**Background**

Our customer supplies carrying robots to hospitals and canteens. By day such a robot moves trays and dishes. At night the customer wants the same machine to disinfect the empty rooms. We need a self-driving service robot with shelves and a built-in sprayer that fills a room with fine disinfectant mist.

**Goals**

- Carry 20 kg at the sprayer's mount, so that larger tanks can follow, and 10 kg on each of two shelves.
- Drive at 1 m/s. With the 20 kg on board, climb and hold a 5 degree ramp, also when wet (friction 0.3).
- Set the dose from 0 to 170 ml/min. Spray for 30 minutes at full dose on one fill, and have the battery outlast the fill.
- Throw the mist at least 5 m.
- Stop within 0.6 m from full speed on a wet level floor, also when power fails. A touch while it creeps near people must stop it before any hard part reaches them.
- One person can push it without power.
- A technician can change the battery on the spot with hand tools.

**Constraints**

- It turns on the spot within a 650 mm circle, stands no higher than 1,450 mm and weighs at most 65 kg dry.
- The supply is 48 V. Existing docks have two sprung pins, 60 mm apart and 100 mm above the floor, and give 3 A.
- Indoor use on hard floors. Diluted quaternary-ammonium disinfectant settles and drips on everything.
- 200 robots a year, at a works cost of no more than 4,500 euros.
- The maker is a plastics and sheet-metal shop. It can pay for injection moulds for pieces up to 350 mm across, but not for larger ones. Two fitters do the assembly.

---

**What the ramp and the circle demand**

I allow 57 kg dry, so the robot weighs 77 kg with its 20 kg payload. On 5 degrees it needs 77 × 9.81 × sin 5° = 66 N to hold, and about 80 N to climb with a rolling resistance of 0.02. At a friction of 0.3 the driven tyres must therefore carry a good share of the weight.

The 650 mm circle settles where the drive goes. Two driven wheels at the back, 158 mm behind the middle, would swing the front bumper round a circle of 884 mm. With both wheels on the middle line the farthest point is the bumper's face at 284 mm, so the circle is 568 mm. Four swivel castors, at 158 mm fore and aft and 118 mm to each side, keep the robot upright.

**Keeping two wheels on the floor between four castors**

Rigid wheels would hang 158 × tan 2.5° = 6.9 mm in the air at the ramp's foot. Each wheel therefore sits on an aluminium arm that pivots 150 mm ahead of the axle and swings 5 degrees each way, which is 13 mm at the wheel.

A spring over the axle has 3 mm wire, 17 active coils and a rate of 5.24 N/mm. Pressed in by 28.5 mm it gives 149 N. With about 39 N of wheel and arm, the two tyres carry 376 N.

The pivot is 101.5 mm above the floor, so braking takes 101.5/150 = 0.68 of its force off the tyres and driving forward adds as much. Wet grip is 113/1.203 = 94 N when braking and 113/0.797 = 142 N when climbing. Springs beyond about 240 N each would lift the empty robot off its castors.

**Drive and brakes**

- **Motors.** Climbing takes 80 × 0.0825/2 = 3.3 N m per wheel. A gearless 48 V hub motor gives 6 N m and, at 117 rpm on a 165 mm tyre, 1 m/s. A geared motor would take room beside the battery.
- **Axle.** The steel axle stands still. At full bump the tyre carries 257 N, 46 mm outside the arm, which makes about 33 MPa at the clamped flats. Two 6003 bearings carry each wheel.
- **Brakes.** A bought brake on each arm closes by spring when power goes. Two of 4 N m give 97 N at the tyres. To push the robot, a quarter turn of a knob at the rear opens both by cable. The knob's switch sits in the stop chain, so the robot cannot drive with its brakes held open.

**A mist without a pump**

A pressure nozzle would need a pump, its own driver and a fine filter. I use a 300 W blower. Its 12 l/s leave through the ring between a 13 mm throat and a 6 mm jet, 104 mm² in area, at about 115 m/s. That takes 7.9 kPa. The same pressure acts on the liquid in the tank and lifts it 0.55 m to the jet, which needs 5.4 kPa. A valve in the tank's cap sets the dose.

Blower, tank and funnel stand on one axis. A separate air hose beside the tank would need a hole through both shelves where loads stand, so a stainless riser goes up through the tank. In the cap its mouth stands 13 mm above the floor of a trap, and what runs back from the funnel drops into the tank instead of the blower.

The tank is rotomoulded HDPE and holds about 6 litres. Wetted metal is 316 stainless, and the tank's gasket, grommets and tubes are FKM.

**A loop that stays open at the sides**

Shelves and sprayer need access from left and right, so the upper body is a loop. A self-supporting moulded loop would be over 700 mm high, twice the largest piece that we can pay a mould for. Instead, four 15 × 15 × 2 steel tubes and a roof strip carry the loads, and 3 mm vacuum-formed ABS covers them.

On its castors alone the robot tips at a side push of 755 × 118/1,100, or about 80 N, at 1.1 m. Even if the tubes took it only as a couple, 228 N up or down on each, that bends them with 228 × 149/400 = 85 MPa where they leave the plate at their foot. With both shelves full, going over a side glide 215 mm out takes at most 952 × 215/1,100 = 186 N, which with the shelves' load makes 216 MPa, still below S235's yield of 235 MPa.

Cost decides the forms. Front and rear skins share one form and are trimmed differently, and so do the two skirt halves. Plates are laser-cut steel. Only pieces within 350 mm, such as the neck and the blower's housing, are injection moulded. Small awkward pieces are printed or sintered, which needs no tools at 200 a year.

**Touching people**

The bumper is a bought rubber safety edge whose face lies 20 mm ahead of the head, the foremost hard part. The robot creeps at 0.07 m/s within 0.3 m of anything it sees. With full shelves it then needs 10 mm: 4 to trip, 3.5 of delay and 2.5 of braking on a wet floor. At 0.1 m/s it would need 4 + 5 + 5.2 = 14.2 mm, more than the 14 that the head's edges have. A comparator watches the edge's end resistor, so a broken lead also stops the robot.

**Power, cables and drips**

The 48 V, 12 Ah battery lies low between the wheels. Driving and spraying draw 13 A at most, which leaves 55 minutes. Lidar, cameras, computer, motor driver and screen are bought. One board of our own holds fuses, relays and the stop chain.

Cables climb through the neck and along the frame's tubes. A collar stands round their hole, and each cable from above sags outside it, so drips fall clear of the electronics. Motor and brake leads have slack for the arms' swing. Foam tape seals the edges of the upper covers.

**Building and opening it**

The chassis is built and tested bare. Skirts, cone and neck follow, then the frame, skins, hood, head and liners. Blower and tank go in from the side, and the shelf halves close round the tank. The funnel follows from above, and the hatch in the cone comes last.

For a new battery, the rear skirt, the charging block and the box's door come off, and the pack slides out backward by its strap. The jet unscrews from above with a 7 mm socket.

**Check against the brief**

- **Turning circle, height:** met, 568 mm and 1,288 mm.
- **Dry mass:** 57 kg estimated, to be weighed.
- **Payload:** met, 20 kg at the mount, or about 50 N on each of the four steel pillars under it, which is 2 MPa there and 1 in the ABS bosses above, against yields of about 200 and 40. The tank supplied uses only 6 kg of the 20.
- **Shelves:** not fully shown. Even all 100 N on the tip of one bracket, 57 mm out, makes only 11 MPa in the steel, but the load lies on ABS halves, 10 mm thick, that reach 123 mm beyond the brackets' sides. Their bending and creep with 10 kg at the outer edge have to be worked out.
- **Speed:** met, 1 m/s.
- **Wet ramp with 20 kg:** met, 142 N against 80 to climb and 94 N against 66 to hold nose down. At the ramp's foot, where the springs have let out by 6.9 mm, 114 and 76 N remain. With both shelves full as well, holding takes 83 N, and a stop downhill becomes long: with springs 10% weak the grip is only 0.3 × 2 × (134 + 39)/1.203 = 86 N. On ramps it therefore carries no more than the brief's 20 kg in all, as its manual must say, and the controller lets it go down at 0.3 m/s at most, from which it brakes in 77 × 0.3²/(2 × (86 − 66)) = 0.17 m.
- **Stop from 1 m/s, wet:** met by calculation, 77/(2 × 94) = 0.41 m plus 0.05 m of delay. With both shelves full as well it is 0.57 m, and springs 10% weak would make that 0.61 m, a miss. Each spring must therefore be measured and shimmed to its 149 N, which brings back 0.57 m, and the fully loaded stop is to be tested.
- **Touch at creep:** going forward, 10 mm are needed, against 20 in the middle and 14 at the head's edges. That is met by calculation; at the edges a nod of 0.2 degrees uses up the margin, so it is to be tested. Missed for a hand held out above the low bumper, for an upright person ahead of it on the way down a ramp, and going backward, since the rear has no bumper; all three rely on the sensors. Nose down at 5 degrees the head, 1,000 mm above the bumper, leans 1,000 × sin 5° = 87 mm forward, and the bumper leads by only 20. With springs 10% weak, delay and braking on that ramp, when wet, take 3.5 + 9.4 = 13 mm, which the head's foam must give. A safety edge at the rear and touch-sensing foam on the head and covers must close those gaps; the head's window, which fills nearly its whole face, must shrink to make room for the foam, and how the edge clears the dock's pins has to be worked out.
- **Dose:** 0 to 170 ml/min, to be tested with the valve.
- **Spraying time:** one fill is enough for 6/0.17 = 35 minutes, and the battery lasts longer. Near the bottom of the tank 2.5 kPa are left. A 1.2 mm jet would need about 3.1, so the bore is 1.6 mm, which needs 3.1 × (1.2/1.6)⁴ = 1.0 kPa. Holding the full dose to the end is still missed: from a full tank the lift is only 0.24 m, which leaves 7.9 − 2.3 = 5.6 kPa, so a valve left as set loses a third of its dose by the end: √(2.5/5.6) = 0.67. A small motor must open it as the level falls, and its drive, its place on the cap and how it learns the level have to be worked out; jet and valve are to be tested together.
- **Throw of 5 m:** to be tested.
- **Pushing without power:** met, about 20 N: 15 N of rolling resistance with 20 kg on board, and the motors' drag.
- **Battery change:** met, on the floor with hand tools.
- **48 V and dock:** met, contacts 60 mm apart at 100 mm, with leads and a 5 A fuse for the 3 A.
- **Disinfectant and drips:** to be tested by soaking and spraying.
- **Injection moulds:** met, the largest piece is 320 mm across.
- **Works cost:** not costed. Shared forms, laser-cut plates and tool-free small parts serve it, but parts and hours have to be added up against the 4,500 euros, and the hours also against two fitters for 200 robots a year.

Two weaknesses come with the sprung wheels. An emergency stop from full speed lifts the lightly loaded robot's rear castors, and I estimate a nod of 5 to 7 degrees. With a full tank, a side push of about 25 N at 1.1 m begins to lift the castors on one side. Both need tests. Six acetal glides hang from the plate's rim, two ahead of the front castors, two behind the rear ones and one ahead of each drive wheel. They touch the floor at about 7 degrees, or at about 12 when a push tips the robot toward the end to which its castors trail, and so catch the robot before it goes over. Without them a nod would end only on the bumper, at about 16 degrees, and a lean only when the tyre's arm meets its stop, at 9. The front pair reaches 103 mm beyond the point where the castors touch the floor, which takes 103 × tan 5° = 9.0 mm at the ramp's foot, so the gap is 12 mm.

**Easily tipped, slow to feel a hand**

The springs' shims, the valve's motor, the rear safety edge and the touch-sensing foam with its smaller window are not in the model that follows yet. All of them hold up the release.

design.py (build123d, millimetres) builds the pieces and their assembly, and ends with product, the parts list, where each made piece names the folder of its shop programs. Its other words: bodies: what moves as one, the first standing still; joins: how the copies of a body hold; joints: a tree, each at 0 in the pose drawn; stops: copies that meet at the end of a range; couples: gears, screws, belts and cables; rolls: how it runs on the floor; springs: their two ends; cables: drawn only; order: each copy with the way it comes from, and how far; show: about six seconds of the product at work; along: threaded on before the wire is fixed; carries: the load of its use; yearly: how many are made in a year; spec: the ratings, loads, sizes and flows of such a product; drives: what moves each axis; tools: tool points with their payload; harnesses: wires and cables with their ends, holds and runs, cut to length. Part 1 of 5:

FILE: design.py
"""Disinfection spraying robot: a two-wheel dish carrier with a cold fogger standing in its loop."""

import math
from functools import cache

from build123d import *


WALL = 3  # covers
BOND = 0.1  # glue line
SEAM = 0.5
PARTING = 0.8  # round a cover that comes off
GASKET_T, GASKET_ROOM = 2, 1.6  # sheet rubber, free and squeezed
FOAM_T, FOAM_ROOM, THIN_FOAM_T, THIN_FOAM_ROOM = 3, 2, 2, 1.4  # closed-cell foam tapes, free and squeezed
CLEAR = {3: 3.4, 4: 4.5, 5: 5.5, 6: 6.6, 8: 9}  # ISO 273, medium
PITCH = {3: 0.5, 4: 0.7, 5: 0.8, 6: 1, 8: 1.25}  # ISO 261, coarse
PILOT = 3.3  # for 4.2 tapping screws

# Skirt, bumper and cone
SKIRT_R, SKIRT_CROWN, SKIRT_MID = 252, 1000, 155
SKIRT_Z0, SKIRT_Z1 = 70.5, 255
PANEL_END_R, PANEL_Z0, PANEL_Z1 = 103, 94, 208  # its ends follow the wheel rings
RIB_LEVELS, RIB_R, RIB_CREST, RIB_ARC, RIB_END_R = (188, 128), 14, 261, 56, 70
RING_Z, RING_D, RING_T, RING_HOLE, COVER_D, COVER_Y = 153, 146, 2, 138, 108, 238
INSERT_ANGLES, INSERT_ARC, INSERT_Z0, INSERT_Z1 = (40, -40), 19, 96, 112
SONAR_Z, SONAR_ANGLES, SONAR_PITCH, SONAR_D = 226, (0, 37, -37, 180), 19, 10  # the rear pair
BUMPER_ARC, LEDGE_R, LEDGE_BORE_R, LEDGE_T = 105, 251, 222, 20
BUMPER_DEEP, BUMPER_Z0, BUMPER_Z1, LEDGE_END = 20, 44, 69, 6
BUMPER_LEAD = 20  # ahead of the head, the foremost hard part: room to stop from the creep, loaded and on a wet floor
LEDGE_ARC, WHEEL_ROOM_R, WHEEL_ROOM_ARC, CASTOR_ROOM_R = 121, 241, 46, 44
BAND_Z1, CONE_TOP, CONE_EDGE_R = 270, 450, 6
BAND_LAP, BAND_LIP, BAND_LIP_T, BAND_LIP_BEND = 10, 7, 1.5, 0.7  # inside the cone, and its seal inside the skirts
CONE_ROWS = [(240, BAND_Z1), (228, 320), (198, 392), (169, CONE_TOP)]
CONE_MOUTH_R, CONE_TAB_R, CONE_TAB_W = 152, 128, 30
HATCH, HATCH_WAY, HATCH_Z = (196, 148, 14), (140, 132, 20), 352  # width, height, corner
HATCH_SCREWS, HATCH_STOP_D, HATCH_STOP_HOLE, HATCH_SEAL_W = ((20.5, 304), (25, 400)), 8, 8.5, 6  # angle from the middle, height

# Neck
NECK_PLATE_R, NECK_PLATE_T = 166, 5
NECK_Z = CONE_TOP + NECK_PLATE_T
NECK_R, NECK_TOP_R, NECK_TOP = 160, 156, 515
SLOT_H, SLOT_X = 7, 30  # the lidar looks out under the neck
SCALLOP_R, SCALLOP_W, SCALLOP_FLARE = 121, 44, 10
NECK_SONAR_Z, NECK_BOSS_H = 484, 15
DIAGONALS = (45, 135, 225, 315)

# Loop: a body of revolution, flattened and scooped at both sides, with the bay through it
ROOF_Z, ROOF_FLAT_R, HOOD_Z, SKIN_Z = 1198, 50, 1060, 486
LOOP_ROWS = [(70, 478), (98, 483), (143, 500), (192, 540), (215, 575), (236, 630), (247, 700), (250, 795), (249, 910), (246, 990),
             (237, 1060), (222, 1110), (198, 1150), (169, 1175), (135, 1189), (93, 1196), (ROOF_FLAT_R, ROOF_Z)]
SIDE_Y, SCOOP_R, SCOOP_Z = 108, 125, 635
BAY_ROWS = [(0, 552), (60, 553), (110, 560), (150, 578), (180, 611), (200, 663), (209, 740), (211, 848),
            (208, 969), (200, 1045), (180, 1104), (150, 1144), (110, 1167), (60, 1176), (0, 1177)]
BAY_DRAFT, BAY_EDGE_R = 1.5, 6
HOOD_SEAM = 1.5  # takes up the scatter of frame and trims
STRAP, STRAP_ANGLES, STRAP_SCREW_Z, HOOD_HOLE, SEAM_SEAL_W = (38, 38, 4.5), (19, -19), 1073, 6, 10
LAP_W, LAP_T, LAP_PLAY = 8, 4, 0.2  # the liners' rims lap under skins and hood
LAP_Y = SIDE_Y - WALL - BOND - LAP_W
CLIP_LEVELS, CLIP_L, CLIP_FINGER, CLIP_GRIP = (645, 838, 1030), 20, 2.5, 4.5
BRACE_T, BRACE_PLAY, BRACE_END_Y, BRACE_SCREW_Y, CABLE_WAY_Y = 10, 0.2, LAP_Y - SEAM, 72, 65  # ribs across skins and hood
HOOD_RIB_X, HOOD_RIB_SCREW_Y, RIM_PILOT_L = 55, 66, 12
FOOT_POST_R, FOOT_POST_ANGLES, FOOT_PAD = 122, (80, -80), 24
STOP_Z, STOP_HOLE, STOP_ROOM, STOP_ROOM_Z = 1018, 16.2, 32, 1015  # under the screen; IEC 60947-5-1, size 16
SKIN_MOUTH_R = 115  # inside the neck; it drips clear of the lidar
NOTCH_W, NOTCH_Z = 90, 1012  # in the front skin, behind the head
STRIP_LEVELS, STRIP_L, STRIP_H, STRIP_DEEP = (593, 746, 967), 122, 8, 10
SHELF_LEVELS, SHELF_T, SHELF_RIM, SHELF_EDGE_R, MAT_T = (734, 954), 12, 7, 4, 2
SHELF_ROWS = [(203, 80), (175, 115), (130, 142), (70, 160), (0, 166)]
MAT_RIB_PITCH, MAT_GROOVE_W, MAT_GROOVE_DEEP = 9, 0.6, 0.3
TRAY_A, TRAY_B, TRAY_T, TRAY_TOP = 127, 137, 6, 578

# Head and screen
HEAD_ROWS = [(215, 80, 1008, 1103), (243, 67, 1010, 1099), (264, 57, 1040, 1095)]  # x, half width, bottom, top
HEAD_CORNER, HEAD_BLEND_R, FACE_X = 13, 6, HEAD_ROWS[-1][0]
LEDGE_X = FACE_X + BUMPER_LEAD - BUMPER_DEEP - LEDGE_R  # centre of the bumper's front half
WINDOW_W, WINDOW_H, WINDOW_T, WINDOW_Z, WINDOW_CORNER = 104, 46, 2, 1068, 9
LENS_PITCH, LENS_D, LENS_HOLE = 24, 8, 8.6
DEPTH_FACE, DEPTH_T, DEPTH_SEAT = (60, 13), 10, 3.5  # the depth camera, and how far its face lies behind the chin's
CHIN_TILT, CHIN_AT = 35, (253.5, 0, 1025)
HEAD_SCREW_Y, HEAD_SCREW_Z, ACCESS_D, HEAD_SEAL_W, HEAD_SEAL_Z = 36, 1023, 12, 5, 1030
SCREEN_TILT, SCREEN_AT = 49, (-189, 0, 1147)
BEZEL_W, BEZEL_H, BEZEL_DEEP, SCREEN_W, SCREEN_H, SCREEN_T = 174, 122, 36, 164, 100, 8  # the screen itself
ROOF_CAMERA_ANGLE, ROOF_CAMERA_Z, ROOF_LENS_D = 25, 1186, 12  # ahead of the plume, leaning away from the funnel so that drops run off

# Fogger
UNIT_R, UNIT_TOP, UNIT_EDGE_R = 126, 631, 10
INLET_ANGLE, INLET_W, INLET_Z0, INLET_Z1 = 0, 50, 586, 614
INLET_DEEP, INLET_COLLAR, INLET_BARB, FILTER, FILTER_T = 15, 8, 0.7, (53, 30, 44), 4
SEAT_R, SEAT_WALL_H, TANK_Z = 93, 8, 664
TANK_R, TANK_WALL, TANK_NECK_R, TANK_TOP, SHOULDER_Z = 85, 6, 52, 1028, 955
NECK_STOCK, NECK_PITCH, TRUED_Z = 1, 3, 1006  # the neck is moulded full and trued before it is threaded
LUG_ANGLE, LUG_AT, LUG_R, LUG_EYE_R, LUG_W = 30, (67, 993), 13, 8, 8
SPOUT_ANGLE, SPOUT_AT, SPOUT_RISE, SPOUT_D, SPOUT_BORE, SPOUT_L = 135, (73, 978), 30, 46, 40, 50  # its lip spills at 6 litres, 30 under the riser's mouth
DRAIN_Y, DRAIN_HOLE, DRAIN_D, DRAIN_BORE, COCK_Y, COCK_Z = 63, 14, 10, 6, 112, 654
GUTTER_W, GUTTER_Z, WELL_D = 22, 646, 46  # in the seat
CAP_R, CAP_Z0, CAP_Z1, CAP_T, PORT_X = 57, 1009, 1036, 6.3, -30
HANDLE_X, HANDLE_R, HANDLE_Z, VALVE_AT, VALVE_D, KNOB_D = 6, 24, 1048, (4, 36), 14, 16
OUTLET_AT, VALVE_Z0, VALVE_WAY_Z, DOSE_TURN, DOSE_STEP = (-10, 34), 1000, 1019, 240, 30
COUPLING_L, COUPLING_COLLAR, BARB_L, FEED_LOOP_Z = 14, 2, 10, 975
HOSE_D, HOSE_BORE, HOSE_BEND = 32, 27, 40
HOSE_WAY = [(PORT_X, CAP_Z1), (PORT_X, 1063), (0, 1129), (0, 1157)]
NUT_D, NUT_Z0, STEM_D = 47, 1141, 40
NUT_COLLAR, CAP_MOUTH_R, FINE_PITCH, RELIEF_W, RELIEF_D = 10, 47.5, 2, 4, 0.6
HOSE_BARB_D, TANK_ROOM = 28.2, 2
FUNNEL_R0, FUNNEL_R1, RIM_Z0, RIM_Z1, RIM_R0, RIM_R1 = 23, 48, 1263, 1288, 55, 60
RIM_SLOTS, RIM_SLOT, RIM_SLOT_Z = 14, (17, 2.5), 1284.5
BLOWER_D, BLOWER_H, BLOWER_TOP, BLOWER_SCREW_R = 100, 60, 656, 40
RISER_D, AIR_BORE, RISER_Z0, RISER_Z1, RISER_BEVEL, FLOOR_HOLE = 25, 22, 648, 1016, 0.8, 34
TRAP_Z, TRAP_R, TRAP_HOLE, SOCKET_L = 1003, 17, 10, 15  # in the cap
SEAL_LEVELS, SEAL_CORD = (652, 996), 2  # O-rings 25 x 2
TUBE_D, TUBE_BORE, BARB_D, PICK_UP_Z, THROAT_D = 6, 4, 4.2, 697, 13
JET_Z, JET_L, JET_D, JET_FLATS, JET_HEX_L, JET_STUD, JET_BORE, JET_BORE_L, ORIFICE = 1208, 16, 6, 7, 5, 7, 2.5, 17, 1.6
HOLDER_D, HOLDER_L, HOLDER_BORE, HOLDER_SEAT, HOLDER_SEAT_L, HOLDER_THREAD = 8, 76, 2.8, 7, 10, 9
FOGGER_SCREWS = [(x, y) for x in (60, -60) for y in (30, -30)]
CORD_ANGLE, CORD_Z, CORD_HOLE_AT, GROMMET_HOLE = 180, 604, (120, 82), 12
GRIP_HOLE, GRIP_FLATS, GRIP_PANEL, GRIP_HEAD, GRIP_HEAD_T, GRIP_L = 12.7, 11.4, 2.2, 15.7, 6.6, 16.5  # strain relief bush
LEVEL_Z, LEVEL_D, LEVEL_L, LEVEL_HOLE_AT = 690, 18, 16, (-120, 82)  # it looks through the wall, 17 above the pick-up's mouth

# Chassis
PLATE_R, PLATE_Z, PLATE_T = 243, 70, 4
PLATE_TOP = PLATE_Z + PLATE_T
DECK_R, DECK_Z, DECK_T = 244, 236, 4  # its edge backs the skirts
DECK_TOP = DECK_Z + DECK_T
DECK_WAY_X, DECK_WAY, GUARD_T, GUARD_LIP = 98, (38, 92, 13), 1, 3
POST_D, POSTS = 20, [(x, y) for x in (60, -60) for y in (108, -108)]
BAR_R, BAR_W, BAR_T, BAR_SCREW_PITCH = 138, 45, 15, 30
SPACER_D, SPACERS = 18, [(x, y) for x in (45, -45) for y in (70, -70)]
THREAD_DEEP = 20
CASTORS, CASTOR_HOLES, CASTOR_D, CASTOR_TRAIL = [(x, y) for x in (158, -158) for y in (118, -118)], 48, 50, 23
CLINCH_HOLE = 8.7
BLOCK_R, BLOCK_H, BLOCK_W = 230, 20, 24
FRONT_BLOCKS, REAR_BLOCKS, SKIRT_SCREW_Z = (18, -18, 58, -58), (155, -155, 127, -127), 95
LEDGE_SCREW_R, LEDGE_SCREW_ANGLES, LEDGE_SINK = 233, (0, 25, -25, 52, -52, 117, -117), 4
GLIDE_R, GLIDE_ANGLES, GLIDE_D, GLIDE_GAP, GLIDE_SINK = 234, (9, -9, 63, -63, 171, -171), 16, 12, 12  # they catch a nod or a lean, and clear the ramp's foot
BATTERY, PAD, PAD_Z, PAD_T, PAD_ROOM = (236, 156, 84), (130, 18), 75, 4, 3
SLIDE, SLIDE_Y, SLIDE_PLAY = (220, 12, 3), 66, 0.5
BOX_L, BOX_W, BOX_T, BOX_LIP, BOX_SINK, DOOR_TOE = BATTERY[0] + 2 * PAD_ROOM, 158, 3, 20, 9, 14
BOX_H = BOX_T + BATTERY[2] + 2 * SLIDE[2] + SLIDE_PLAY
BOX_WINDOW, BOX_WINDOW_Z = (90, 32), 46
BOX_SCREWS = [(x, y) for x in (90, -90) for y in (55, -55)]
LID_SCREWS = [(x, y) for x in (135, -135) for y in (55, -55)]
DOOR_HOLES = [(151, 60), (151, -60)]
DOOR_SCREWS = [(-x, y) for x, y in DOOR_HOLES]
LID_TOP = PLATE_TOP + BOX_H + BOX_T
DRIVER, DRIVER_SCREWS = (130, 90, 30), [(x, y) for x in (71, -71) for y in (38, -38)]
DOCK_X, DOCK_W, DOCK_Z0, DOCK_Z1, DOCK_T = -241, 96, 86, 146, 2.5
CONTACT_Y, CONTACT_Z, SWITCH_AT, JACK_AT = 30, 100, (0, 126), (-32, 130)
DOCK_SCREWS, DOCK_EAR_T = [(-222, 56), (-222, -56)], 4
DIODE, DIODE_AT = (22, 18, 12), (30, 130)
BOARD, BOARD_T, BOARD_LIFT = (140, 120), 1.6, 10
BOARD_SCREWS = [(x, y) for x in (64, -64) for y in (54, -54)] + [(0, 0)]
EAR_T, DRIVER_EAR_T = 2, 3
COMPUTER, COMPUTER_X, COMPUTER_EARS = (76, 130, 40), -160, 72  # it lies flat, under the hatchway's sill
CONVERTER, CONVERTER_X, CONVERTER_EARS = (60, 74, 32), 160, 43
SPEAKER_AT, SPEAKER_EARS, SPEAKER_D, IMU_AT, IMU_EARS = (182, 40), 32, 38, (-10, -105), 22
LIDAR_X, LIDAR_D, LIDAR_W, LIDAR_SCREW_PITCH, LIDAR_Z = 85, 50, 70, 54, CONE_TOP - GASKET_ROOM
NECK_WAY_X, NECK_WAY_D, COAMING_D, COAMING_H = -10, 92, 110, 15
CONE_SCREW_R, NECK_SCREW_R, NECK_SCREW_ANGLES = 138, 146, (100, 170, 190, 260)

# Loop frame
BAY_PLATE, BAY_PLATE_Z, BAY_PLATE_T = (150, 166), 517, 5
BAY_PLATE_TOP = BAY_PLATE_Z + BAY_PLATE_T
TUBE, TUBE_WALL, UPRIGHT_Y, UPRIGHT_X0, UPRIGHT_X, UPRIGHT_BEND, UPRIGHT_TOP = 15, 2, 50, 20, 224, 170, 1008
FRAME_W = 2 * UPRIGHT_Y - TUBE
TIE_X, TIE_T, TIE_Z0, TIE_Z1, TIE_BEND = 217, 4, 975, 1183, 150
COLLAR_D, COLLAR_WALL, COLLAR_PLAY, COLLAR_Z0 = 48, 3, 0.3, 1178
BRACKET_X0, BRACKET_X1, BRACKET_T, SHELF_SCREW = 160, 226, 6, (176, 14)
CROSS_Z, CROSS_H, CROSS_T, CROSS_SCREW_Y, LINER_SCREW_Y, LINER_SPACER_L = 830, 24, 4, 26, 9, 5

# Drive
WHEEL_D, WHEEL_W, WHEEL_Y = 165, 45, 200
AXLE_Z = WHEEL_D / 2
HUB_D, HUB_BORE, HUB_SCREW_R, HUB_THREAD, HUB_TOP, COVER_T = 136, 120, 64, 9, 29, 4.5
COVER_SPIGOT = HUB_BORE - 0.08
BEARING_BORE, BEARING_D, BEARING_W, BEARING_Z = 17, 35, 10, 15  # 6003-2RS
BEARING_SEAT, JOURNAL_D, STATOR_SEAT = 34.98, 16.98, 20.04  # N7 for the rings that turn; f6, so that they slide onto the axle; s6
BEARING_FLOAT = 0.4  # the cover's bearing places the wheel; the hub's is bonded this far from the axle's collar
ENCODER_BORE, ENCODER_T = 44, 2
BRAKE_D, BRAKE_L, BRAKE_SQUARE, BRAKE_BOSS_D, BRAKE_BOSS_L, BRAKE_SCREWS = 80, 18, 36, 42, 7.5, [(24, 24), (-24, 24)]
LEVER_R, LEVER_Z, LEVER_T, LEVER_ANGLE, LEVER_TURN = 54, 9.25, 2.3, 50, 20  # the brake's hand release
FREEWHEEL_AT, FREEWHEEL_CASE, FREEWHEEL_SCREWS, CRANK_R, FREEWHEEL_TURN = (-204, 62, 188), (40, 40, 24), [(14, 14), (-14, 14)], 13, 90
HANGER_T, HANGER_FOOT, HANGER_HOLES = 2.5, 24, [(15, 12), (15, -12)]
AXLE_D, AXLE_FLATS, STATOR_BORE, GROOVE_W, GROOVE_FLOOR = 16, 14, 20, 5, 2.5
ARM_Y, ARM_W, ARM_H, ARM_TAIL, PIVOT_X, SWING = 140, 28, 24, 32, 150, 5
ARM_Z = AXLE_Z + AXLE_FLATS / 2
PIVOT_Z = ARM_Z + ARM_H / 2
AXLE_END = ARM_Y - ARM_W / 2 - WHEEL_Y
CLAMP_L, CLAMP_H, CLAMP_GAP, CLAMP_SCREWS = 44, 30, 0.5, [(x, y) for x in (15, -15) for y in (7, -7)]
PIVOT_BLOCK, PIVOT_FACE_Y, PIVOT_NOSE, PIVOT_HOLES = (78, 25, 2 * (PIVOT_Z - PLATE_TOP)), 124.7, 14, [(-28, 0), (-56, 0)]  # it reaches over the castor's plate
DOWEL_D, DOWEL_L, DOWEL_DEEP, DOWEL_SEAT, DOWEL_HOLE, DOWEL_HOLES = 6, 16, 12.5, 5.98, 6.04, [(4, 0), (-42, 0)]  # ISO 8734: tight in the block, sliding in the plate
PIVOT_D, PIVOT_SEAT, BUSH_D = 10, 9.4, 12  # ISO 7379 shoulder screw 10 x 40; the arm keeps 0.6 of end play
SPRING_D, SPRING_WIRE, SPRING_COILS, SPRING_FREE, SPRING_POCKET = 24, 3, 17, 150, 3  # the tyres grip on a wet ramp, and the empty robot still stands on its castors
GUIDE_D, GUIDE_FLANGE_D, GUIDE_FLANGE_T, STOP_PAD_D, STOP_PAD_T, DROOP_PAD_X, BUMP = 15, 28, 4, 14, 6, 49, 13.8
GUIDE_SEAT_R = SPRING_D / 2 - SPRING_WIRE - 0.2
SPRING_Z = ARM_Z + ARM_H - SPRING_POCKET
SPRING_L = DECK_Z - GUIDE_FLANGE_T - SPRING_Z
GUIDE_L = DECK_Z - SPRING_Z - BUMP - STOP_PAD_T

UP = (Align.CENTER, Align.CENTER, Align.MIN)
CUT, KEEP = Mode.SUBTRACT, Mode.INTERSECT
CHIN = Plane(CHIN_AT, (0, 1, 0), (math.cos(math.radians(CHIN_TILT)), 0, -math.sin(math.radians(CHIN_TILT))))
SCREEN = Plane(SCREEN_AT, (0, -1, 0), (-math.sin(math.radians(SCREEN_TILT)), 0, math.cos(math.radians(SCREEN_TILT))))


def polar(r, angle):
    return r * math.cos(math.radians(angle)), r * math.sin(math.radians(angle))


def square(pitch, at=(0, 0)):
    return [(at[0] + x * pitch / 2, at[1] + y * pitch / 2) for x in (1, -1) for y in (1, -1)]


CASTOR_SCREWS = [spot for at in CASTORS for spot in square(CASTOR_HOLES, at)]
BAR_SCREWS = [tuple(Vector(BAR_R, s * BAR_SCREW_PITCH / 2).rotate(Axis.Z, a))[:2] for a in DIAGONALS for s in (1, -1)]
PIVOT_SCREWS, DOWELS = ([(PIVOT_X + x, s * (PIVOT_FACE_Y - PIVOT_BLOCK[1] / 2)) for s in (1, -1) for x, _ in spots] for spots in (PIVOT_HOLES, DOWEL_HOLES))
HANGER_SCREWS = [(FREEWHEEL_AT[0] + x, FREEWHEEL_AT[1] + y) for x, y in HANGER_HOLES]
DOCK_HOLES = [(30, [SWITCH_AT, (-FREEWHEEL_AT[1], FREEWHEEL_AT[2])]), (14, [(-JACK_AT[0], JACK_AT[1])]),
              (20, [(CONTACT_Y, CONTACT_Z), (-CONTACT_Y, CONTACT_Z)])]  # in the rear skirt, seen from behind
LEDGE_SCREWS = [polar(LEDGE_SCREW_R, a) for a in LEDGE_SCREW_ANGLES]
GLIDES = [polar(GLIDE_R, a) for a in GLIDE_ANGLES]
CONE_SCREWS = [polar(CONE_SCREW_R, a) for a in (0, 90, 180, 270)]
NECK_SCREWS = [polar(NECK_SCREW_R, a) for a in NECK_SCREW_ANGLES]
LIDAR_SCREWS = square(LIDAR_SCREW_PITCH, (LIDAR_X, 0))
HUB_SCREWS = [polar(HUB_SCREW_R, a) for a in range(0, 360, 60)]
BLOWER_SCREWS = [polar(BLOWER_SCREW_R, a) for a in (0, 120, 240)]
LINER_SCREWS = [(LINER_SCREW_Y, 0), (-LINER_SCREW_Y, 0)]
GUIDES = [(0, ARM_Y), (0, -ARM_Y)]
SHELF_SCREWS = [(x * SHELF_SCREW[0], y * SHELF_SCREW[1]) for x in (1, -1) for y in (1, -1)]
UNIT_SCREWS = [spot for s in (1, -1) for spot in ((COMPUTER_X, s * COMPUTER_EARS), (CONVERTER_X, s * CONVERTER_EARS), (IMU_AT[0] + s * IMU_EARS, IMU_AT[1]))]
SPEAKER_SCREWS = [(SPEAKER_AT[0] + s * SPEAKER_EARS, SPEAKER_AT[1]) for s in (1, -1)]


# ---------------------------------------------------------------- features


def rod(d, z0, z1, spots=((0, 0),), plane=Plane.XY, mode=Mode.ADD):
    """Round bosses on the piece in hand."""
    with Locations(*[plane.location * Pos(x, y, z0) for x, y in spots]):
        Cylinder(d / 2, z1 - z0, align=UP, mode=mode)


def bore(d, z0, z1, spots=((0, 0),), plane=Plane.XY):
    rod(d, z0, z1, spots, plane, CUT)


def slab(length, width, z0, z1, spots=((0, 0),), plane=Plane.XY, mode=Mode.ADD, corner=0):
    """Rectangular pads or pockets on the piece in hand."""
    with BuildSketch(plane.offset(z0)) as outline:
        with Locations(*spots):
            RectangleRounded(length, width, corner) if corner else Rectangle(length, width)
    extrude(outline.sketch, z1 - z0, dir=plane.z_dir, mode=mode)


def cone(d0, d1, z0, z1, spots=((0, 0),), mode=Mode.ADD):
    """Round bosses or holes with draft."""
    with Locations(*[(x, y, z0) for x, y in spots]):
        Cone(d0 / 2, d1 / 2, z1 - z0, align=UP, mode=mode)


def drafted(length, width, z0, z1, spots=((0, 0),), plane=Plane.XY, mode=Mode.ADD, corner=0, draft=1):
    """Pads or pockets that narrow from z0 to z1."""
    for spot in spots:
        sections = []
        for z, less in ((z0, 0), (z1, abs(z1 - z0) * math.tan(math.radians(draft)))):
            with BuildSketch(plane.offset(z)) as outline, Locations(spot):
                RectangleRounded(length - 2 * less, width - 2 * less, corner - less) if corner else Rectangle(length - 2 * less, width - 2 * less)
            sections.append(outline.sketch)
        loft(sections, ruled=True, mode=mode)


def turned(*points, mode=Mode.ADD, plane=Plane.XY):
    """A profile of (radius, height) revolved on the piece in hand."""
    with BuildSketch(Plane(plane.origin, plane.x_dir, -plane.y_dir)) as profile:
        Polygon(*points, align=None)
    revolve(profile.sketch, Axis(plane.origin, plane.z_dir), mode=mode)


def tapped(d, deep, spots, plane):
    """Blind threads down into a face, each with its deeper core hole."""
    bore(d, -deep, 0, spots, plane)
    bore(round(d - PITCH[d] + 0.01, 1), -deep - 3 * PITCH[d], 0, spots, plane)


def beside(curve, gap, count=60):
    """Points that run gap to the left of a curve in the XY plane."""
    return [tuple(curve @ (k / count) + Vector(0, 0, 1).cross(curve % (k / count)) * gap)[:2] for k in range(count + 1)]


def through(rows, **how):
    return Edge.make_spline([Vector(*row) for row in rows], **how)


def sector(r0, r1, a0, a1):
    with BuildSketch() as outline:
        with BuildLine():
            inner, outer = (CenterArc((0, 0), r, a0, a1 - a0) for r in (r0, r1))
            Line(inner @ 0, outer @ 0)
            Line(inner @ 1, outer @ 1)
        make_face()
    return outline.sketch


# ---------------------------------------------------------------- outer bodies; deep: how far under the skin


def skirt_r(z, deep=0):
    return SKIRT_R - SKIRT_CROWN + math.sqrt((SKIRT_CROWN - deep) ** 2 - (z - SKIRT_MID) ** 2)


@cache
def skirt_body(deep=0, z0=SKIRT_Z0, z1=SKIRT_Z1):
    with BuildPart() as body:
        with BuildSketch(Plane.XZ):
            with BuildLine():
                crown = ThreePointArc(*[(skirt_r(z, deep), z) for z in (z0, (z0 + z1) / 2, z1)])
                Polyline(crown @ 1, (0, z1), (0, z0), crown @ 0)
            make_face()
        revolve(axis=Axis.Z)
    return body.part


@cache
def panel_body(deep=0, past=0):
    """The raised front panel, as a full ring, with its two ribs."""
    with BuildPart() as body:
        for z in RIB_LEVELS:
            with BuildLine(Plane.XY.offset(z)) as path:
                crest = CenterArc((0, 0), RIB_CREST - RIB_R, -RIB_ARC, 2 * RIB_ARC)
                JernArc(crest @ 1, crest % 1, RIB_END_R, 32)
                run_out = JernArc(crest @ 0, -(crest % 0), RIB_END_R, -32)
            with BuildSketch(Plane(run_out @ 1, (0, 0, 1), run_out % 1)):
                Circle(RIB_R - deep)
            sweep(path=path.line)
        add(skirt_body(deep - WALL - BOND, PANEL_Z0 - past, PANEL_Z1 + past), rotation=(0, 0, 180))
    return body.part


@cache
def cone_flank():
    return through([(244, BAND_Z1 - 24), *CONE_ROWS, (163, CONE_TOP + 11)])


def touching(flank, angle, z):
    """The plane that touches a body of revolution there."""
    at = flank.find_intersection_points(Axis((0, z, 0), (1, 0, 0)))[0]
    up = flank.tangent_at(at)
    return Plane((*polar(at.X, angle), z), (*polar(1, angle + 90), 0), (*polar(up.Y, angle), -up.X))


def on_skirt(angle, z):
    return touching(Edge.make_three_point_arc(*[(skirt_r(h), h) for h in (SKIRT_Z0, SKIRT_MID, SKIRT_Z1)]), angle, z)


def on_cone(angle, z):
    return touching(cone_flank(), angle, z)


def on_loop(angle, z):
    return touching(loop_curve(), angle, z)


@cache
def band_body(deep=0, past=0):
    """It leans in from the skirt and runs on inside the cone."""
    lining = through(beside(cone_flank(), WALL + BOND, 12))
    foot, (knee, lip) = Vector(skirt_r(SKIRT_Z1), SKIRT_Z1), (Vector(touching(lining, 0, z).origin.X, z) for z in (BAND_Z1, BAND_Z1 + BAND_LAP))
    low, high = foot + (foot - knee), lip + (lip - knee) * 2
    with BuildPart() as body:
        with BuildSketch(Plane.XZ):
            Polygon((-20, low.Y), low, knee, high, (-20, high.Y), align=None)
            if deep:
                offset(amount=-deep, kind=Kind.INTERSECTION)
            with Locations((0, foot.Y - past)):
                Rectangle(300, lip.Y - foot.Y + 2 * past, align=Align.MIN, mode=KEEP)
        revolve(axis=Axis.Z)
    return body.part


@cache
def cone_body(deep=0, past=0):
    with BuildPart() as body:
        with BuildSketch(Plane.XZ):
            with BuildLine():
                side = Spline(*beside(cone_flank(), deep, 12))
                Polyline(side @ 1, (0, (side @ 1).Y), (0, (side @ 0).Y), side @ 0)
            make_face()
        revolve(axis=Axis.Z)
        rod(600, BAND_Z1 - past, CONE_TOP - deep, mode=KEEP)
        fillet(body.faces().sort_by(Axis.Z)[-1].edges(), CONE_EDGE_R - deep)
    return body.part


@cache
def loop_points(deep=0):
    return beside(through(LOOP_ROWS, tangents=[Vector(1, 0.12).normalized(), Vector(-1, 0)], scale=False), deep, 48)


@cache
def loop_curve(deep=0):
    return through(loop_points(deep))


@cache
def loop_body(deep=0, z0=0, z1=ROOF_Z + 1):
    with BuildPart() as body:
        with BuildSketch(Plane.YZ):
            with BuildLine():
                side = Spline(*[(r, z) for r, z in loop_points(deep) if z0 <= z <= z1])
                Polyline(side @ 1, (0, (side @ 1).Y), (0, (side @ 0).Y), side @ 0)
            make_face()
        revolve(axis=Axis.Z)
    return body.part


def side_y(z, deep=0):
    return SIDE_Y + SCOOP_R - math.sqrt(max((SCOOP_R + deep) ** 2 - min(z - SCOOP_Z, 0) ** 2, 0))


@cache
def side_cut(deep=0):
    """All that lies beyond the loop's left side."""
    floor, far, top = SCOOP_Z - SCOOP_R - deep, 300, ROOF_Z + 60
    with BuildPart() as body:
        with BuildSketch(Plane.YZ):
            with BuildLine():
                scoop = CenterArc((SIDE_Y + SCOOP_R, SCOOP_Z), SCOOP_R + deep, 180, 90)
                Polyline(scoop @ 1, (far, floor), (far, top), (SIDE_Y - deep, top), scoop @ 0)
            make_face()
        extrude(amount=far, both=True)
    return body.part


def crease(skin_deep=0, side_deep=0, count=400):
    """Points (x, y, z) where the front skin meets the left side, from the bottom to the roof."""
    curve = loop_curve(skin_deep)
    room = lambda t: (curve @ t).X - side_y((curve @ t).Y, side_deep)
    ends = []
    for outside in (0, 1):
        inside = 0.5
        for _ in range(30):
            middle = (inside + outside) / 2
            inside, outside = (middle, outside) if room(middle) > 0 else (inside, middle)
        ends.append(inside)
    spots = [curve @ (ends[0] + (ends[1] - ends[0]) * (1 - math.cos(math.pi * k / count)) / 2) for k in range(count + 1)]
    return [(math.sqrt(p.X**2 - side_y(p.Y, side_deep) ** 2), side_y(p.Y, side_deep), p.Y) for p in spots]


def both_ends(rows):
    return [*rows, *[(-x, z) for x, z in rows[-2:0:-1]]]


@cache
def rim_curve():
    return through(both_ends([(x, z) for x, _, z in crease(count=40)]), periodic=True)


@cache
def edge_curve(deep=0):
    """The inner edge (x, z) of skins and hood, or a line so far inside it."""
    edge = through(both_ends([(x, z) for x, _, z in crease(WALL, WALL + PARTING, 40)]), periodic=True)
    return through(beside(edge, deep, 96)[:-1], periodic=True)


def loop_r(z, deep=0):
    return touching(loop_curve(deep), 0, z).origin.X


@cache
def bay_curve(y, deep=0):
    """The bay's outline (x, z) at y; it narrows toward the middle by the liner's draft."""
    gap = (SIDE_Y - y) * math.tan(math.radians(BAY_DRAFT)) - deep
    outline = through([*both_ends(BAY_ROWS), BAY_ROWS[0]], tangents=[Vector(1, 0)] * 2, scale=False)
    return through(beside(outline, gap, 64)[:-1], periodic=True, parameters=list(range(65)))


def in_spans(curve, count=14):
    """A closed curve as a chain of short splines."""
    return Wire([through([tuple(curve @ ((k + j / 4) / count)) for j in range(5)], tangents=[curve % ((k + j) / count) for j in (0, 1)]) for k in range(count)])


def bay_x(z, y=0):
    return max(p.X for p in bay_curve(y).find_intersection_points(Axis((0, z, 0), (1, 0, 0))))


def bay_floor(x, y=0):
    return min(p.Y for p in bay_curve(y).find_intersection_points(Axis((x, 800, 0), (0, 1, 0))))


@cache
def liner_body(deep=0):
    """A block behind the left liner's face."""
    with BuildPart() as body:
        slab(490, 210, SKIN_Z + 10, ROOF_Z + 15, [(0, 95)])
        add(side_cut(deep), mode=CUT)
        add(Solid.make_loft([Plane.XZ.offset(-y) * in_spans(bay_curve(y, deep)) for y in (-20, 210)], ruled=True), mode=CUT)
        wall = body.faces().filter_by(GeomType.BSPLINE)[0]
        fillet([e for e in wall.edges() if e.bounding_box().min.Y > SIDE_Y / 2], BAY_EDGE_R - deep)
    return body.part


@cache
def head_body(deep=0):
    with BuildPart() as body:
        for k, (x, half, z0, z1) in enumerate(HEAD_ROWS):
            x, z0 = x - deep * (1, 0.6, 1.4)[k], z0 + deep * (1, 0.9, -0.25)[k]
            with BuildSketch(Plane.YZ.offset(x)):
                with Locations((0, (z0 + z1 - deep) / 2)):
                    RectangleRounded(2 * (half - deep), z1 - deep - z0, HEAD_CORNER - deep)
        loft(ruled=True)
    return body.part


@cache
def neck_body(deep=0):
    with BuildPart() as scallop:
        for z, flare in ((NECK_Z - 1, 0), (NECK_TOP + 1, SCALLOP_FLARE)):
            with BuildSketch(Plane.XY.offset(z)) as notch:
                back, mouth = 14 + flare + deep / 2, SCALLOP_W + 16 + flare + 1.4 * deep
                r = SCALLOP_R - deep - flare / 10
                Polygon((r, -back), (NECK_R + 10, -mouth), (NECK_R + 10, mouth), (r, back), align=None)
                fillet(notch.vertices().group_by(Axis.X)[0], 20 + deep)
        loft(ruled=True)
    with BuildPart() as body:
        turned((0, NECK_Z), (NECK_R - deep, NECK_Z), (NECK_TOP_R - deep, NECK_TOP), (0, NECK_TOP))
        with PolarLocations(0, len(DIAGONALS), DIAGONALS[0]):
            add(scallop.part, mode=CUT)
    return body.part


SPOUT = Plane((*polar(SPOUT_AT[0], SPOUT_ANGLE), SPOUT_AT[1]), (*polar(1, SPOUT_ANGLE + 90), 0), (*polar(polar(1, SPOUT_RISE)[0], SPOUT_ANGLE), polar(1, SPOUT_RISE)[1]))


def tank_section(deep=0, past=0):
    neck = TANK_NECK_R + NECK_STOCK
    with BuildSketch() as profile:
        corners = [((TANK_R, TANK_Z), 12), ((TANK_R, SHOULDER_Z + 12), 50), ((TANK_R - 17, CAP_Z0 - 12), 18), ((neck, CAP_Z0 - 7), 5)]
        Polygon((-20, TANK_Z), *[at for at, _ in corners], (neck, TANK_TOP + 40), (-20, TANK_TOP + 40), align=None)
        for at, radius in corners:
            fillet(profile.vertices().sort_by_distance((*at, 0))[0], radius)
        if deep:
            offset(amount=-deep)
        Rectangle(2 * TANK_R, TANK_TOP + past, align=Align.MIN, mode=KEEP)
    return profile.sketch


@cache
def tank_body(deep=0, past=0):
    with BuildPart() as body:
        revolve(Plane.XZ * tank_section(deep, past), Axis.Z)
        slab(2 * TANK_R, SPOUT_D + 16, -deep, SPOUT_L, plane=SPOUT, mode=CUT)  # the flat for the spout
    return body.part


# ---------------------------------------------------------------- base covers


def radial(angle, z=0):
    """A plane whose normal points outward at that angle."""
    return Plane((0, 0, z), (*polar(1, angle + 90), 0), (*polar(1, angle), 0))


SONAR_EYES = [(SONAR_PITCH / 2, 0), (-SONAR_PITCH / 2, 0)]
WHEEL_SIDE = radial(90, RING_Z)
ARCH_D = {1: RING_HOLE, -1: RING_D + 2 * SEAM}  # the front skirt carries the wheel rings, the rear one clears them
SKIRT_SEATS = [on_skirt(angle, SKIRT_SCREW_Z) for angle in REAR_BLOCKS]


def skirt_half(way):
    with BuildPart() as skirt:
        add(skirt_body(), rotation=(0, 0, 90))
        add(skirt_body(WALL), rotation=(0, 0, 90), mode=CUT)
        slab(300, 600, 0, SKIRT_Z1 - PARTING, [(way * (150 + PARTING / 2), 0)], mode=KEEP)
        bore(ARCH_D[way], -300, 300, [(0, RING_Z)], Plane.XZ)
        for angle in SONAR_ANGLES:
            bore(SONAR_D + 0.2, 230, 260, SONAR_EYES, radial(angle, SONAR_Z))
    return skirt.part


def make_front_skirt():
    return skirt_half(1)


def make_rear_skirt():
    with BuildPart() as skirt:
        add(skirt_half(-1))
        for d, spots in DOCK_HOLES:
            bore(d, 230, 260, spots, radial(180))
        for seat in SKIRT_SEATS:  # it comes off from behind, for the battery
            bore(CLEAR[4], -2 * WALL, WALL, plane=seat)
    return skirt.part


def make_front_panel():  # formed apart and bonded on
    with BuildPart() as panel:
        add(panel_body())
        add(panel_body(WALL, 1), mode=CUT)
        slab(300, 600, 0, 300, [(150, 0)], mode=KEEP)
        bore(2 * PANEL_END_R, -300, 300, [(0, RING_Z)], Plane.XZ)
    return panel.part


def make_red_insert():
    with BuildPart() as insert:
        add(skirt_body(-WALL - 3, INSERT_Z0, INSERT_Z1), rotation=(0, 0, 180))
        add(skirt_body(-WALL - 3 * BOND), rotation=(0, 0, 180), mode=CUT)
        slab(2 * polar(SKIRT_R, INSERT_ARC / 2)[1], INSERT_Z1 - INSERT_Z0 - 1, 200, 300, plane=radial(0, (INSERT_Z0 + INSERT_Z1) / 2), mode=KEEP, corner=3)
    return insert.part


def ring_dish(deep=0):
    """The hollow of the wheel ring, or a body so much larger."""
    with BuildPart() as dish:
        flare = (RING_HOLE - COVER_D - 4) / 42
        r, floor = COVER_D / 2 + 1 + deep * (math.hypot(1, flare) - flare), COVER_Y - 3 - deep
        turned((0, floor), (r, floor), (r + 40 * flare, floor + 40), (0, floor + 40), plane=WHEEL_SIDE)
    return dish.part


def make_wheel_ring():
    with BuildPart() as ring:
        rod(RING_D, 225, 260, plane=WHEEL_SIDE)
        add(skirt_body(-BOND), mode=CUT)
        add(ring_dish(RING_T))
        add(skirt_body(-BOND - RING_T), mode=KEEP)
        add(ring_dish(), mode=CUT)
        bore(COVER_D - 6, 225, 260, plane=WHEEL_SIDE)
    return ring.part


def make_wheel_cover():
    with BuildPart() as cover:
        with BuildSketch(Plane.XZ) as profile:
            with BuildLine():
                r = COVER_D / 2
                dome, hollow = TangentArc((0, 9), (r - 0.2, 6), tangent=(1, 0)), TangentArc((0, 6), (r - 4.9, 3.4), tangent=(1, 0))
                Polyline(dome @ 1, (r, 0), (r - 3.2, 0), (r - 3.3, -RING_T), (r - 4.7, -RING_T), hollow @ 1)
                Line(hollow @ 0, dome @ 0)
            make_face()
            fillet(profile.vertices().sort_by_distance((r, 6, 0))[0], 3)
        revolve(axis=Axis.Z)
    return cover.part


def make_skirt_block():
    top = PLATE_TOP + BLOCK_H
    with BuildPart() as block:
        drafted(40, BLOCK_W, PLATE_TOP, top, [(BLOCK_R + 13, 0)])
        add(skirt_body(WALL + BOND + 2.5, PLATE_TOP + 2.5), rotation=(0, 0, 180), mode=CUT)
        drafted(30, 2.2, PLATE_TOP, top - 2, [(BLOCK_R + 15, 0)])
        cone(8.8, 8.2, PLATE_TOP, top - 2, [(BLOCK_R, 0)])
        add(skirt_body(WALL + BOND), rotation=(0, 0, 180), mode=KEEP)
        cone(PILOT - 0.1, PILOT + 0.3, PLATE_TOP, top, [(BLOCK_R, 0)], CUT)
    return block.part


def make_rear_block():  # stays on the plate when the rear skirt comes off
    with BuildPart() as block:
        slab(40, 16, PLATE_TOP, SKIRT_SCREW_Z + 7, [(BLOCK_R + 13, 0)], corner=4)
        add(skirt_body(WALL + BOND), rotation=(0, 0, 180), mode=KEEP)
        bore(PILOT, PLATE_TOP, PLATE_TOP + 15, [(BLOCK_R, 0)])
        bore(PILOT, -30, 0, plane=on_skirt(0, SKIRT_SCREW_Z))
    return block.part


def make_bumper_carrier():
    with BuildPart() as carrier:
        with BuildSketch() as outline:
            SlotCenterPoint((LEDGE_X / 2, 0), (LEDGE_X, 0), 2 * LEDGE_R)
            add(sector(LEDGE_BORE_R, 300, -LEDGE_ARC, LEDGE_ARC), mode=KEEP)
            for start in (BUMPER_ARC, -BUMPER_ARC - LEDGE_END):
                add(sector(LEDGE_R - 5, LEDGE_R + BUMPER_DEEP, start, start + LEDGE_END))
            for side in (90, -90):  # clears wheels and castors
                add(sector(200, WHEEL_ROOM_R, side - WHEEL_ROOM_ARC / 2, side + WHEEL_ROOM_ARC / 2), mode=CUT)
            with Locations(*CASTORS[:2]):
                Circle(CASTOR_ROOM_R, mode=CUT)
            fillet([v for v in outline.vertices() if abs(v.X) > 2 * LEDGE_X], 4.2)
        extrude(amount=LEDGE_T)
        bore(CLEAR[4], 0, LEDGE_T, LEDGE_SCREWS)
        bore(10, 0, LEDGE_SINK, LEDGE_SCREWS)
        bore(GLIDE_D + 1, 0, LEDGE_T, GLIDES[:4])  # the front glides pass through to the plate
        bore(10, 0, LEDGE_T, [polar(BLOCK_R, a) for a in FRONT_BLOCKS])  # the driver reaches the skirt's screws
    return carrier.part


def make_bumper():
    end = BUMPER_ARC - 1.5
    with BuildPart() as bumper:
        with BuildLine() as path:
            right, front, left = CenterArc((0, 0), LEDGE_R, -end, end - 90), CenterArc((LEDGE_X, 0), LEDGE_R, -90, 180), CenterArc((0, 0), LEDGE_R, 90, end - 90)
            Line(right @ 1, front @ 0)
            Line(front @ 1, left @ 0)
        with BuildSketch(Plane.XZ.rotated((0, 0, -end))) as section:
            with Locations((LEDGE_R, BUMPER_Z0)):
                Rectangle(BUMPER_DEEP, BUMPER_Z1 - BUMPER_Z0, align=Align.MIN)
            fillet(section.vertices().group_by(Axis.X)[-1], 10)
        sweep(path=path.line)
    return bumper.part


def make_light_band():
    with BuildPart() as band:
        add(band_body())
        add(band_body(WALL, 1), mode=CUT)
    return band.part


def make_band_seal():  # stuck inside the light band; its lip lies against the skirts
    lining = band_body(WALL + BOND, 1)
    top, knee = (section(lining, Plane.XY.offset(z)).bounding_box().max.X for z in (SKIRT_Z1 + BAND_LIP, SKIRT_Z1))
    face = [(top, SKIRT_Z1 + BAND_LIP), (knee, SKIRT_Z1), (skirt_r(SKIRT_Z1 - BAND_LIP, WALL - BAND_LIP_BEND), SKIRT_Z1 - BAND_LIP)]
    with BuildPart() as seal:
        turned(*face, *[(r - BAND_LIP_T, z) for r, z in face[::-1]])
    return seal.part


HATCH_SEATS = [on_cone(180 + s * angle, z) for angle, z in HATCH_SCREWS for s in (1, -1)]


def cone_mouth():
    with BuildSketch() as mouth:
        Circle(CONE_MOUTH_R)
        with PolarLocations(CONE_TAB_R + 20, 4):
            Rectangle(40, CONE_TAB_W, mode=CUT)
        fillet(mouth.vertices(), 6)
    return mouth.sketch


def make_cone():
    with BuildPart() as cover:
        add(cone_body())
        add(cone_body(WALL, 1), mode=CUT)
        extrude(Pos(0, 0, CONE_TOP) * cone_mouth(), 2 * WALL, both=True, mode=CUT)
        bore(CLEAR[4], CONE_TOP - WALL, CONE_TOP, CONE_SCREWS)
        slab(*HATCH_WAY[:2], 100, 260, plane=radial(180, HATCH_Z), mode=CUT, corner=HATCH_WAY[2])
        for seat in HATCH_SEATS:
            bore(HATCH_STOP_HOLE, -2 * WALL, WALL, plane=seat)
    return cover.part


def make_hatch():  # opens on computer, fuses and board
    with BuildPart() as hatch:
        add(cone_body(-THIN_FOAM_ROOM - WALL))
        slab(*HATCH[:2], 100, 260, plane=radial(180, HATCH_Z), mode=KEEP, corner=HATCH[2])
        add(cone_body(-THIN_FOAM_ROOM), mode=CUT)
        for seat in HATCH_SEATS:
            bore(CLEAR[4], -WALL, 2 * WALL, plane=seat)
    return hatch.part

def make_hatch_seal():
    wide, high, corner = HATCH
    with BuildPart() as seal:
        add(cone_body(-THIN_FOAM_ROOM))
        for less, mode in ((SEAM, KEEP), (SEAM + HATCH_SEAL_W, CUT)):
            slab(wide - 2 * less, high - 2 * less, 100, 260, plane=radial(180, HATCH_Z), mode=mode, corner=corner - less)
        add(cone_body(THIN_FOAM_T - THIN_FOAM_ROOM), mode=CUT)
    return seal.part


def make_hatch_block():  # its spigot stands through the cone and limits the seal's squeeze
    with BuildPart() as block:
        slab(16, 16, -WALL - 10, 0, corner=3)
        add(on_cone(180, HATCH_SCREWS[0][1]).location.inverse() * cone_body(WALL + BOND), mode=KEEP)
        rod(HATCH_STOP_D, -2 * WALL, THIN_FOAM_ROOM - BOND)
        bore(PILOT, -WALL - 10, THIN_FOAM_ROOM)
    return block.part


@cache
def neck_envelope():
    with BuildPart() as body:
        add(neck_body())
        belly = [(r, z) for r, z in beside(loop_curve(), -SEAM - BOND, 400) if r > SCALLOP_R - 10 and z < NECK_TOP]
        with BuildSketch(Plane.XZ):
            with BuildLine():
                cradle = ThreePointArc(belly[0], belly[len(belly) // 2], belly[-1])
                Polyline(cradle @ 1, (belly[-1][0], NECK_TOP + 5), (belly[0][0], NECK_TOP + 5), cradle @ 0)
            make_face()
        revolve(axis=Axis.Z, mode=CUT)
        cone(10, 12.5, NECK_Z + NECK_BOSS_H, NECK_TOP, NECK_SCREWS, mode=CUT)
    return body.part


@cache
def neck_moulding():
    with BuildPart() as neck:
        rod(2 * NECK_R + 20, NECK_Z, NECK_TOP)
        add(neck_body(WALL), mode=CUT)
        for angle in NECK_SCREW_ANGLES:  # screw bosses on ribs
            drafted(13, 2.6, NECK_TOP, NECK_Z, [(NECK_SCREW_R + 6.5, 0)], Plane.XY.rotated((0, 0, angle)), draft=0.55)
        add(neck_envelope(), mode=KEEP)
        cone(8.2, 8.8, NECK_Z, NECK_Z + NECK_BOSS_H, NECK_SCREWS)
        cone(PILOT + 0.2, PILOT - 0.2, NECK_Z, NECK_Z + NECK_BOSS_H, NECK_SCREWS, CUT)
        drafted(200, 400, NECK_Z, NECK_Z + SLOT_H, [(SLOT_X + 100, 0)], mode=CUT, draft=3)
    return neck.part


def make_neck():
    with BuildPart() as neck:
        add(neck_moulding())
        bore(SONAR_D + 0.2, 140, 170, SONAR_EYES, radial(0, NECK_SONAR_Z))
    return neck.part


# ---------------------------------------------------------------- loop covers


@cache
def loop_shell():
    with BuildPart() as shell:
        add(loop_body())
        add(loop_body(WALL), mode=CUT)
        add(side_cut(WALL + PARTING), mode=CUT)
        add(side_cut(WALL + PARTING), rotation=(0, 0, 180), mode=CUT)
    return shell.part


STOP, ROOF_CAMERA = on_loop(180, STOP_Z), on_loop(ROOF_CAMERA_ANGLE, ROOF_CAMERA_Z)
HOOD_SEATS = [on_loop(180 - angle, STRAP_SCREW_Z) for angle in STRAP_ANGLES]


@cache
def skin_half():
    with BuildPart() as skin:
        add(loop_shell())
        slab(300, 600, SKIN_Z, HOOD_Z, [(150 + PARTING / 2, 0)], mode=KEEP)
        bore(2 * SKIN_MOUTH_R, SKIN_Z, NECK_TOP)
    return skin.part


def make_rear_skin():
    with BuildPart() as skin:
        add(skin_half())
        bore(STOP_HOLE, -2 * WALL, WALL, plane=on_loop(0, STOP_Z))
    return skin.part


def make_front_skin():
    with BuildPart() as skin:
        add(skin_half())
        slab(NOTCH_W, 100, 200, 260, [(0, NOTCH_Z + 50)], Plane.YZ, CUT, corner=6)
    return skin.part


def make_hood():
    with BuildPart() as hood:
        add(loop_shell())
        slab(600, 600, HOOD_Z + HOOD_SEAM, ROOF_Z + 1, mode=KEEP)
        slab(BEZEL_W, BEZEL_H, -50, 20, plane=SCREEN, mode=CUT, corner=8)
        bore(STEM_D + 1, ROOF_Z - 10, ROOF_Z + 1)
        bore(ROOF_LENS_D + 0.2, -2 * WALL, WALL, plane=ROOF_CAMERA)
        for seat in HOOD_SEATS:
            bore(HOOD_HOLE, -2 * WALL, WALL, plane=seat)
    return hood.part


def seam_layer(outer, inner):
    """Keeps what lies between two depths under the loop's skin, near the hood's seam."""
    for deep, mode in ((outer, KEEP), (inner, CUT)):
        add(loop_body(deep, HOOD_Z - 115, HOOD_Z + 90), mode=mode)


def make_seam_seal(wide):  # behind the hood's seam
    with BuildPart() as seal:
        slab(wide, SEAM_SEAL_W, 180, 260, [(0, HOOD_Z + HOOD_SEAM)], Plane.YZ)
        seam_layer(WALL + FOAM_ROOM - FOAM_T, WALL + FOAM_ROOM)
    return seal.part


def seam_strap(wide, bosses=()):
    """Bonded into a skin on the bench; the hood drops over it and over the seal in its groove."""
    with BuildPart() as strap:
        slab(wide, STRAP[1], 180, 260, [(0, HOOD_Z)], Plane.YZ, corner=4)
        seam_layer(WALL + BOND, WALL + STRAP[2])
        add(make_seam_seal(wide + 2), mode=CUT)
        for angle in bosses:
            rod(9, -17, -WALL - 1, plane=on_loop(angle, STRAP_SCREW_Z))
            bore(PILOT, -17, 0, plane=on_loop(angle, STRAP_SCREW_Z))
    return strap.part


def make_hood_strap():  # on each side of the head
    return seam_strap(STRAP[0])


def make_rear_strap():
    return seam_strap(2 * BRACE_END_Y, STRAP_ANGLES)


def make_roof_gasket():  # over and under the hood, round the funnel's stem
    return make_ring(STEM_D, 2 * FUNNEL_R0, 0, GASKET_T)


LINER_HOLE = 5


@cache
def on_floor(x, y):
    """The plane that touches the bay's floor there."""
    slope = (bay_floor(x + 1, abs(y)) - bay_floor(x - 1, abs(y))) / 2
    return Plane((x, y, bay_floor(x, abs(y))), z_dir=(-slope, math.copysign(math.tan(math.radians(BAY_DRAFT)), y), 1))


@cache
def on_bay(x, y, z, way):
    """The plane that touches the bay's face, seen from a point in the bay along way (x, z)."""
    curve = bay_curve(abs(y))
    at = max(curve.find_intersection_points(Axis((x, z, 0), (*way, 0))), key=Vector(way).dot)
    along = curve.tangent_at(at)
    return Plane((at.X, y, at.Y), z_dir=(-along.Y, math.copysign(math.tan(math.radians(BAY_DRAFT)), y), along.X))


BRACE_LEVELS = [z - SHELF_T / 2 for z in SHELF_LEVELS]  # the shelves' ends hide the screws
WALL_SEATS = {z: [on_bay(0, s * BRACE_SCREW_Y, z, (1, 0)) for s in (1, -1)] for z in BRACE_LEVELS}
CEILING_SEATS = [on_bay(HOOD_RIB_X, s * HOOD_RIB_SCREW_Y, CROSS_Z, (0, 1)) for s in (1, -1)]
FLOOR_SEAT = Plane((FOOT_POST_R, 0, bay_floor(*polar(FOOT_POST_R, FOOT_POST_ANGLES[0])))).rotated((0, BAY_DRAFT, 0))
RIM_SEATS = [Plane(Rot(0, 0, turn) * at) for turn in (0, 180) for at in (
    *[seat.location for seats in (*WALL_SEATS.values(), CEILING_SEATS) for seat in seats], *[Rot(0, 0, a) * FLOOR_SEAT.location for a in FOOT_POST_ANGLES])]
ACCESS_SEATS = [on_bay(0, s * HEAD_SCREW_Y, HEAD_SCREW_Z, (1, 0)) for s in (1, -1)]


@cache
def liner_half():
    with BuildPart() as liner:
        add(liner_body())
        add(liner_body(WALL), mode=CUT)
        extrude(Plane.XZ.offset(-PARTING / 2) * Face(in_spans(rim_curve(), 26)), 195, dir=(0, 1, 0), mode=KEEP)
        slab(STRIP_L + 4 * BOND, STRIP_H + 4 * BOND, -230, -140, [(0, z) for z in STRIP_LEVELS], Plane.YZ, CUT, corner=3.1)
        slab(FRAME_W + 7, BRACKET_T + 3, -230, 230, [(0, z - SHELF_T - BRACKET_T / 2) for z in SHELF_LEVELS], Plane.YZ, CUT, corner=3.1)
        bore(STEM_D + 1, ROOF_Z - 40, ROOF_Z)
        bore(LINER_HOLE, -230, 230, LINER_SCREWS, radial(0, CROSS_Z))
        for spot in FOGGER_SCREWS[::2]:
            bore(GROMMET_HOLE, -6, 3, plane=on_floor(*spot))
        for seat in RIM_SEATS:
            if seat.origin.Y > 0:
                bore(LINER_HOLE, -6, 3, plane=seat)
        bore(ACCESS_D, -6, 3, plane=ACCESS_SEATS[0])  # to the head's screw: head and hood come off with the bay in place
    return liner.part


def make_left_liner():
    with BuildPart() as liner:
        add(liner_half())
        for spot in (CORD_HOLE_AT, LEVEL_HOLE_AT):
            bore(GROMMET_HOLE, -6, 3, plane=on_floor(*spot))
    return liner.part
